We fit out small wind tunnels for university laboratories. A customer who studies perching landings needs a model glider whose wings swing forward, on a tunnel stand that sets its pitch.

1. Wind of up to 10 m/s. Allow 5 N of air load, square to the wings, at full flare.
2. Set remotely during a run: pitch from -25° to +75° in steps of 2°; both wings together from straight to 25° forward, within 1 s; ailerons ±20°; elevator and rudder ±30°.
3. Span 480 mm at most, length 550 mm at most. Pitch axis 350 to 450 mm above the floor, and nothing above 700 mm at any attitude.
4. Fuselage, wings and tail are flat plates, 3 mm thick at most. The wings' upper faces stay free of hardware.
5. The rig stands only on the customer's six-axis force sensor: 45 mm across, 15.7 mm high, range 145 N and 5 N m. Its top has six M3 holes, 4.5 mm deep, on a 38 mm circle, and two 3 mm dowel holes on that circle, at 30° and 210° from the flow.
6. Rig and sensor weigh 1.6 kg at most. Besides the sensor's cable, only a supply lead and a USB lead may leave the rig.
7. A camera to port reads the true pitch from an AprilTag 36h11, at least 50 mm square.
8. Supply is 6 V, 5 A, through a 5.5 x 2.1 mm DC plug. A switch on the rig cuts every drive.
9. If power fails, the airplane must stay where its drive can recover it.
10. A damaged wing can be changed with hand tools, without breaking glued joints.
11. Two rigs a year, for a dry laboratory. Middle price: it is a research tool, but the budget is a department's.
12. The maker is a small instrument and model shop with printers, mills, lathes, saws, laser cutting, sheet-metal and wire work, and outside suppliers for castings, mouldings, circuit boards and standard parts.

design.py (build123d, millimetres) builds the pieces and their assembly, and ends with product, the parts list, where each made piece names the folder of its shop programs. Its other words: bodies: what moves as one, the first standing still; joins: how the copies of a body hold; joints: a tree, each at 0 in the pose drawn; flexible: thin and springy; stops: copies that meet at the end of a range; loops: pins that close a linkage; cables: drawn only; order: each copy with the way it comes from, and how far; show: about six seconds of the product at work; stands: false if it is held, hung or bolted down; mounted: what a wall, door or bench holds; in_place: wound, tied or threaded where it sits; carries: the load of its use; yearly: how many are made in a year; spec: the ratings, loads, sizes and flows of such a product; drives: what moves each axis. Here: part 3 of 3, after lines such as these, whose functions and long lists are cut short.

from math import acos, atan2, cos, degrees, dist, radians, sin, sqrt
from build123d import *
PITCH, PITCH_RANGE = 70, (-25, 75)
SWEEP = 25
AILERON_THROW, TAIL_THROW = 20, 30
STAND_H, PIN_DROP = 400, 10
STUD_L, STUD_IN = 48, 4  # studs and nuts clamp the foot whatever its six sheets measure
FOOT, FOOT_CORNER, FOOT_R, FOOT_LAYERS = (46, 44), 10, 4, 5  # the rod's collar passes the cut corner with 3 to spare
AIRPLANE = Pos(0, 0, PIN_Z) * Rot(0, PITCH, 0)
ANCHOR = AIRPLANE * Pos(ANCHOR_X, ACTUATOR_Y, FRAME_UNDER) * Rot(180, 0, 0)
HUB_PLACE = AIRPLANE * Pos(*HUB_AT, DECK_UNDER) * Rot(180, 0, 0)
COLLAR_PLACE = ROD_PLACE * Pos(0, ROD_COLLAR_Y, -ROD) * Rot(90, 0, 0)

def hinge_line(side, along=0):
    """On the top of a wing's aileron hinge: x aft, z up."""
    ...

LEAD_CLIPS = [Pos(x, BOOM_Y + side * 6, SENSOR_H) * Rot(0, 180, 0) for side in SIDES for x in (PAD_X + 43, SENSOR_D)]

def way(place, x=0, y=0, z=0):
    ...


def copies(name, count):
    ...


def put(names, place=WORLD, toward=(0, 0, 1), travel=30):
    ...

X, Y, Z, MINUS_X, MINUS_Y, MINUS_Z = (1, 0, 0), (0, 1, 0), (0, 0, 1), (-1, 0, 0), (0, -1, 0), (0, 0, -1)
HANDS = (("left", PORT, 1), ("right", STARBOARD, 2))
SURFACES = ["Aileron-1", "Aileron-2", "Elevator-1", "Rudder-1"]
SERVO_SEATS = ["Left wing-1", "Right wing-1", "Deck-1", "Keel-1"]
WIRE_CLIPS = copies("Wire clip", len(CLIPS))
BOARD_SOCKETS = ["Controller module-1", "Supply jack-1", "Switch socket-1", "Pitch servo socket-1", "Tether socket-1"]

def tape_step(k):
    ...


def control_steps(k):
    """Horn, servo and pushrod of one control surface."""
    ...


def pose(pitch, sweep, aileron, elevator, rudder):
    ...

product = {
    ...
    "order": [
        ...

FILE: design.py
        {"group": "base", "steps": [{"put": ["Base plate-1"]}, put(copies("Lead clip", len(LEAD_CLIPS)), toward=MINUS_Z, travel=10)]},
        put("@base", travel=STUD_L + 5),
        *[put(layer, travel=STUD_L) for layer in copies("Foot layer", FOOT_LAYERS)],
        put(copies("Foot washer", 4)), put(copies("Foot locknut", 4)),  # to 0.15 N m, which puts 8 MPa on the acrylic
        put("Near strut-1", travel=40), put("Far strut-1", travel=40),
        put("Strut spacer-1", travel=STAND_H),
        put(copies("Servo holder", 2)),
        put(["Pitch servo-1", "Pitch servo disc-1"]),
        put(["Servo spacer-1", "Servo spacer-2"], toward=MINUS_X, travel=8), put(["Servo spacer-3", "Servo spacer-4"], toward=X, travel=15),
        put(copies("Servo screw", 4), toward=Y, travel=40), *[put(copies(name, 4), toward=MINUS_Y, travel=10) for name in ("Servo washer", "Servo locknut")],
        put("Servo arm-1", toward=Y), put(["Arm centre screw-1", *copies("Arm screw", 2)], toward=Y),
        {"group": "controller", "steps": [{"put": ["Controller board-1"]}, put(BOARD_SOCKETS)]},
        put(copies("Board spacer", 4)), put("@controller"), put(copies("Board washer", 4)), put(copies("Board screw", 4)), put(["Stop switch-1", WIRE_CLIPS[0]]),
        {"group": "slider", "steps": [
            {"put": ["Slider-1"]}, put([*copies("Slider pin", 2), "Drive post-1"], AIRPLANE, MINUS_Z),
            put("Rail guide-1", AIRPLANE, X), put("Rail guide-2", AIRPLANE, MINUS_X),
            put(copies("Link", 2), AIRPLANE, MINUS_Z), put(copies("Link clip", 4)[2:], AIRPLANE, MINUS_X, 5)]},
        *[{"group": f"{hand} wing", "steps": [
            {"put": [f"Root bar-{n}"]}, put(f"Flanged nut-{n}", AIRPLANE), put(f"Skid pin-{n}", AIRPLANE, MINUS_Z),
            put(f"Wing frame-{n}", AIRPLANE), put(f"{hand.title()} wing-1", AIRPLANE),
            put(f"Aileron-{n}", hinge_line(side), X), tape_step(n - 1), *control_steps(n - 1), put(WIRE_CLIPS[4 + n], AIRPLANE, MINUS_Z)]} for hand, side, n in HANDS],
        {"group": "hub", "steps": [{"put": ["Hub board-1"]}, put([*copies("Lead socket", 5), "Tether socket-2"], HUB_PLACE), put("Hub pad-1", HUB_PLACE, MINUS_Z)]},
        {"group": "airplane", "steps": [
            {"put": ["Keel-1"]}, put("Pitch hub-1", toward=Y), put("Fixed frame-1", AIRPLANE),
            put([*copies("Pivot bush", 2), *copies("Frame bearer", 2), "Flanged nut-3"], AIRPLANE), put("@slider", AIRPLANE),
            put("Anchor spacer-1", ANCHOR, Z, 15), put(["Sweep actuator-1", "Sweep actuator rod-1"], ANCHOR), put("Anchor screw-1", ANCHOR),  # one screw, from below, frees the actuator
            put("@left wing", AIRPLANE), put("@right wing", AIRPLANE),
            put(copies("Pivot pin", 2), AIRPLANE, MINUS_Z, 12), put(copies("Pivot screw", 2), AIRPLANE, MINUS_Z, 16), put(copies("Link clip", 4)[:2], AIRPLANE, MINUS_X, 4),
            put("Deck-1", AIRPLANE), put("Elevator-1", AIRPLANE), tape_step(2), put("Upper fuselage-1", AIRPLANE), put("Rudder-1", AIRPLANE, X), tape_step(3),
            put("Marker-1", AIRPLANE, MINUS_Y), *control_steps(3), *control_steps(2),
            put(WIRE_CLIPS[1:3], AIRPLANE, MINUS_Z, 10), put(WIRE_CLIPS[3:5], AIRPLANE, Y, 10),
            put("@hub", HUB_PLACE), put(copies("Lead plug", 5), HUB_PLACE, travel=10)]},
        put("@airplane", AIRPLANE, travel=120), put("Pitch sleeve-1", toward=MINUS_Y), put("Pitch sleeve-2", toward=Y),
        put("Strut washer-1", toward=MINUS_Y), put("Pitch screw-1", toward=MINUS_Y), put("Strut washer-2", toward=Y), put("Pitch locknut-1", toward=Y),
        # Rod and brace are soldered on the bench; the tail is swung through the keel, and the lower leg sprung through arm and brace
        {"put": ["Pitch rod-1"], "in_place": "threaded"}, {"put": ["Rod brace-1"], "in_place": "threaded"},
        put("Rod collar-1", toward=MINUS_Y, travel=6), put("Collar screw-1", COLLAR_PLACE, X, 6),
        put(["Switch plug-1", "Pitch servo plug-1", "Tether plug-1"]), put("Tether plug-2", HUB_PLACE, travel=10), put(["Supply plug-1", "USB plug-1"], toward=X, travel=15),
    ],
    "show": [
        {"move": pose(0, 0, 0, 0, 0), "seconds": 1.6},
        {"move": pose(PITCH_RANGE[0], 0, -AILERON_THROW, -TAIL_THROW, TAIL_THROW), "seconds": 0.9},
        {"move": pose(0, 0, AILERON_THROW, 0, -TAIL_THROW), "seconds": 0.9},
        {"move": pose(10, SWEEP, 0, TAIL_THROW / 2, 0), "seconds": 1.2},
        {"move": pose(PITCH_RANGE[1], SWEEP, 0, TAIL_THROW, 0), "seconds": 1.2},
        {"move": pose(PITCH, SWEEP, AILERON_THROW, 0, 0), "seconds": 0.5},
    ],
    # Wind of 10 m/s: 5 N in all at full flare, and 0.25 N on the rudder at full throw
    "carries": [{"on": plates, "newtons": newtons, "way": way(AIRPLANE, *Z)}
                for plates, newtons in ((SERVO_SEATS[:2], 1.5), (SURFACES[:2], 1.2), (["Deck-1"], 1.75), (["Elevator-1"], 0.55))]
    + [{"on": ["Rudder-1"], "newtons": 0.25, "way": list(Y)}],
    "stands": False,
    "mounted": ["Force sensor-1"],  # screwed to the floor of a closed tunnel, which keeps hands off the moving parts
    "spec": {"grams": 1200, "volts": 6, "watts": 25},
}
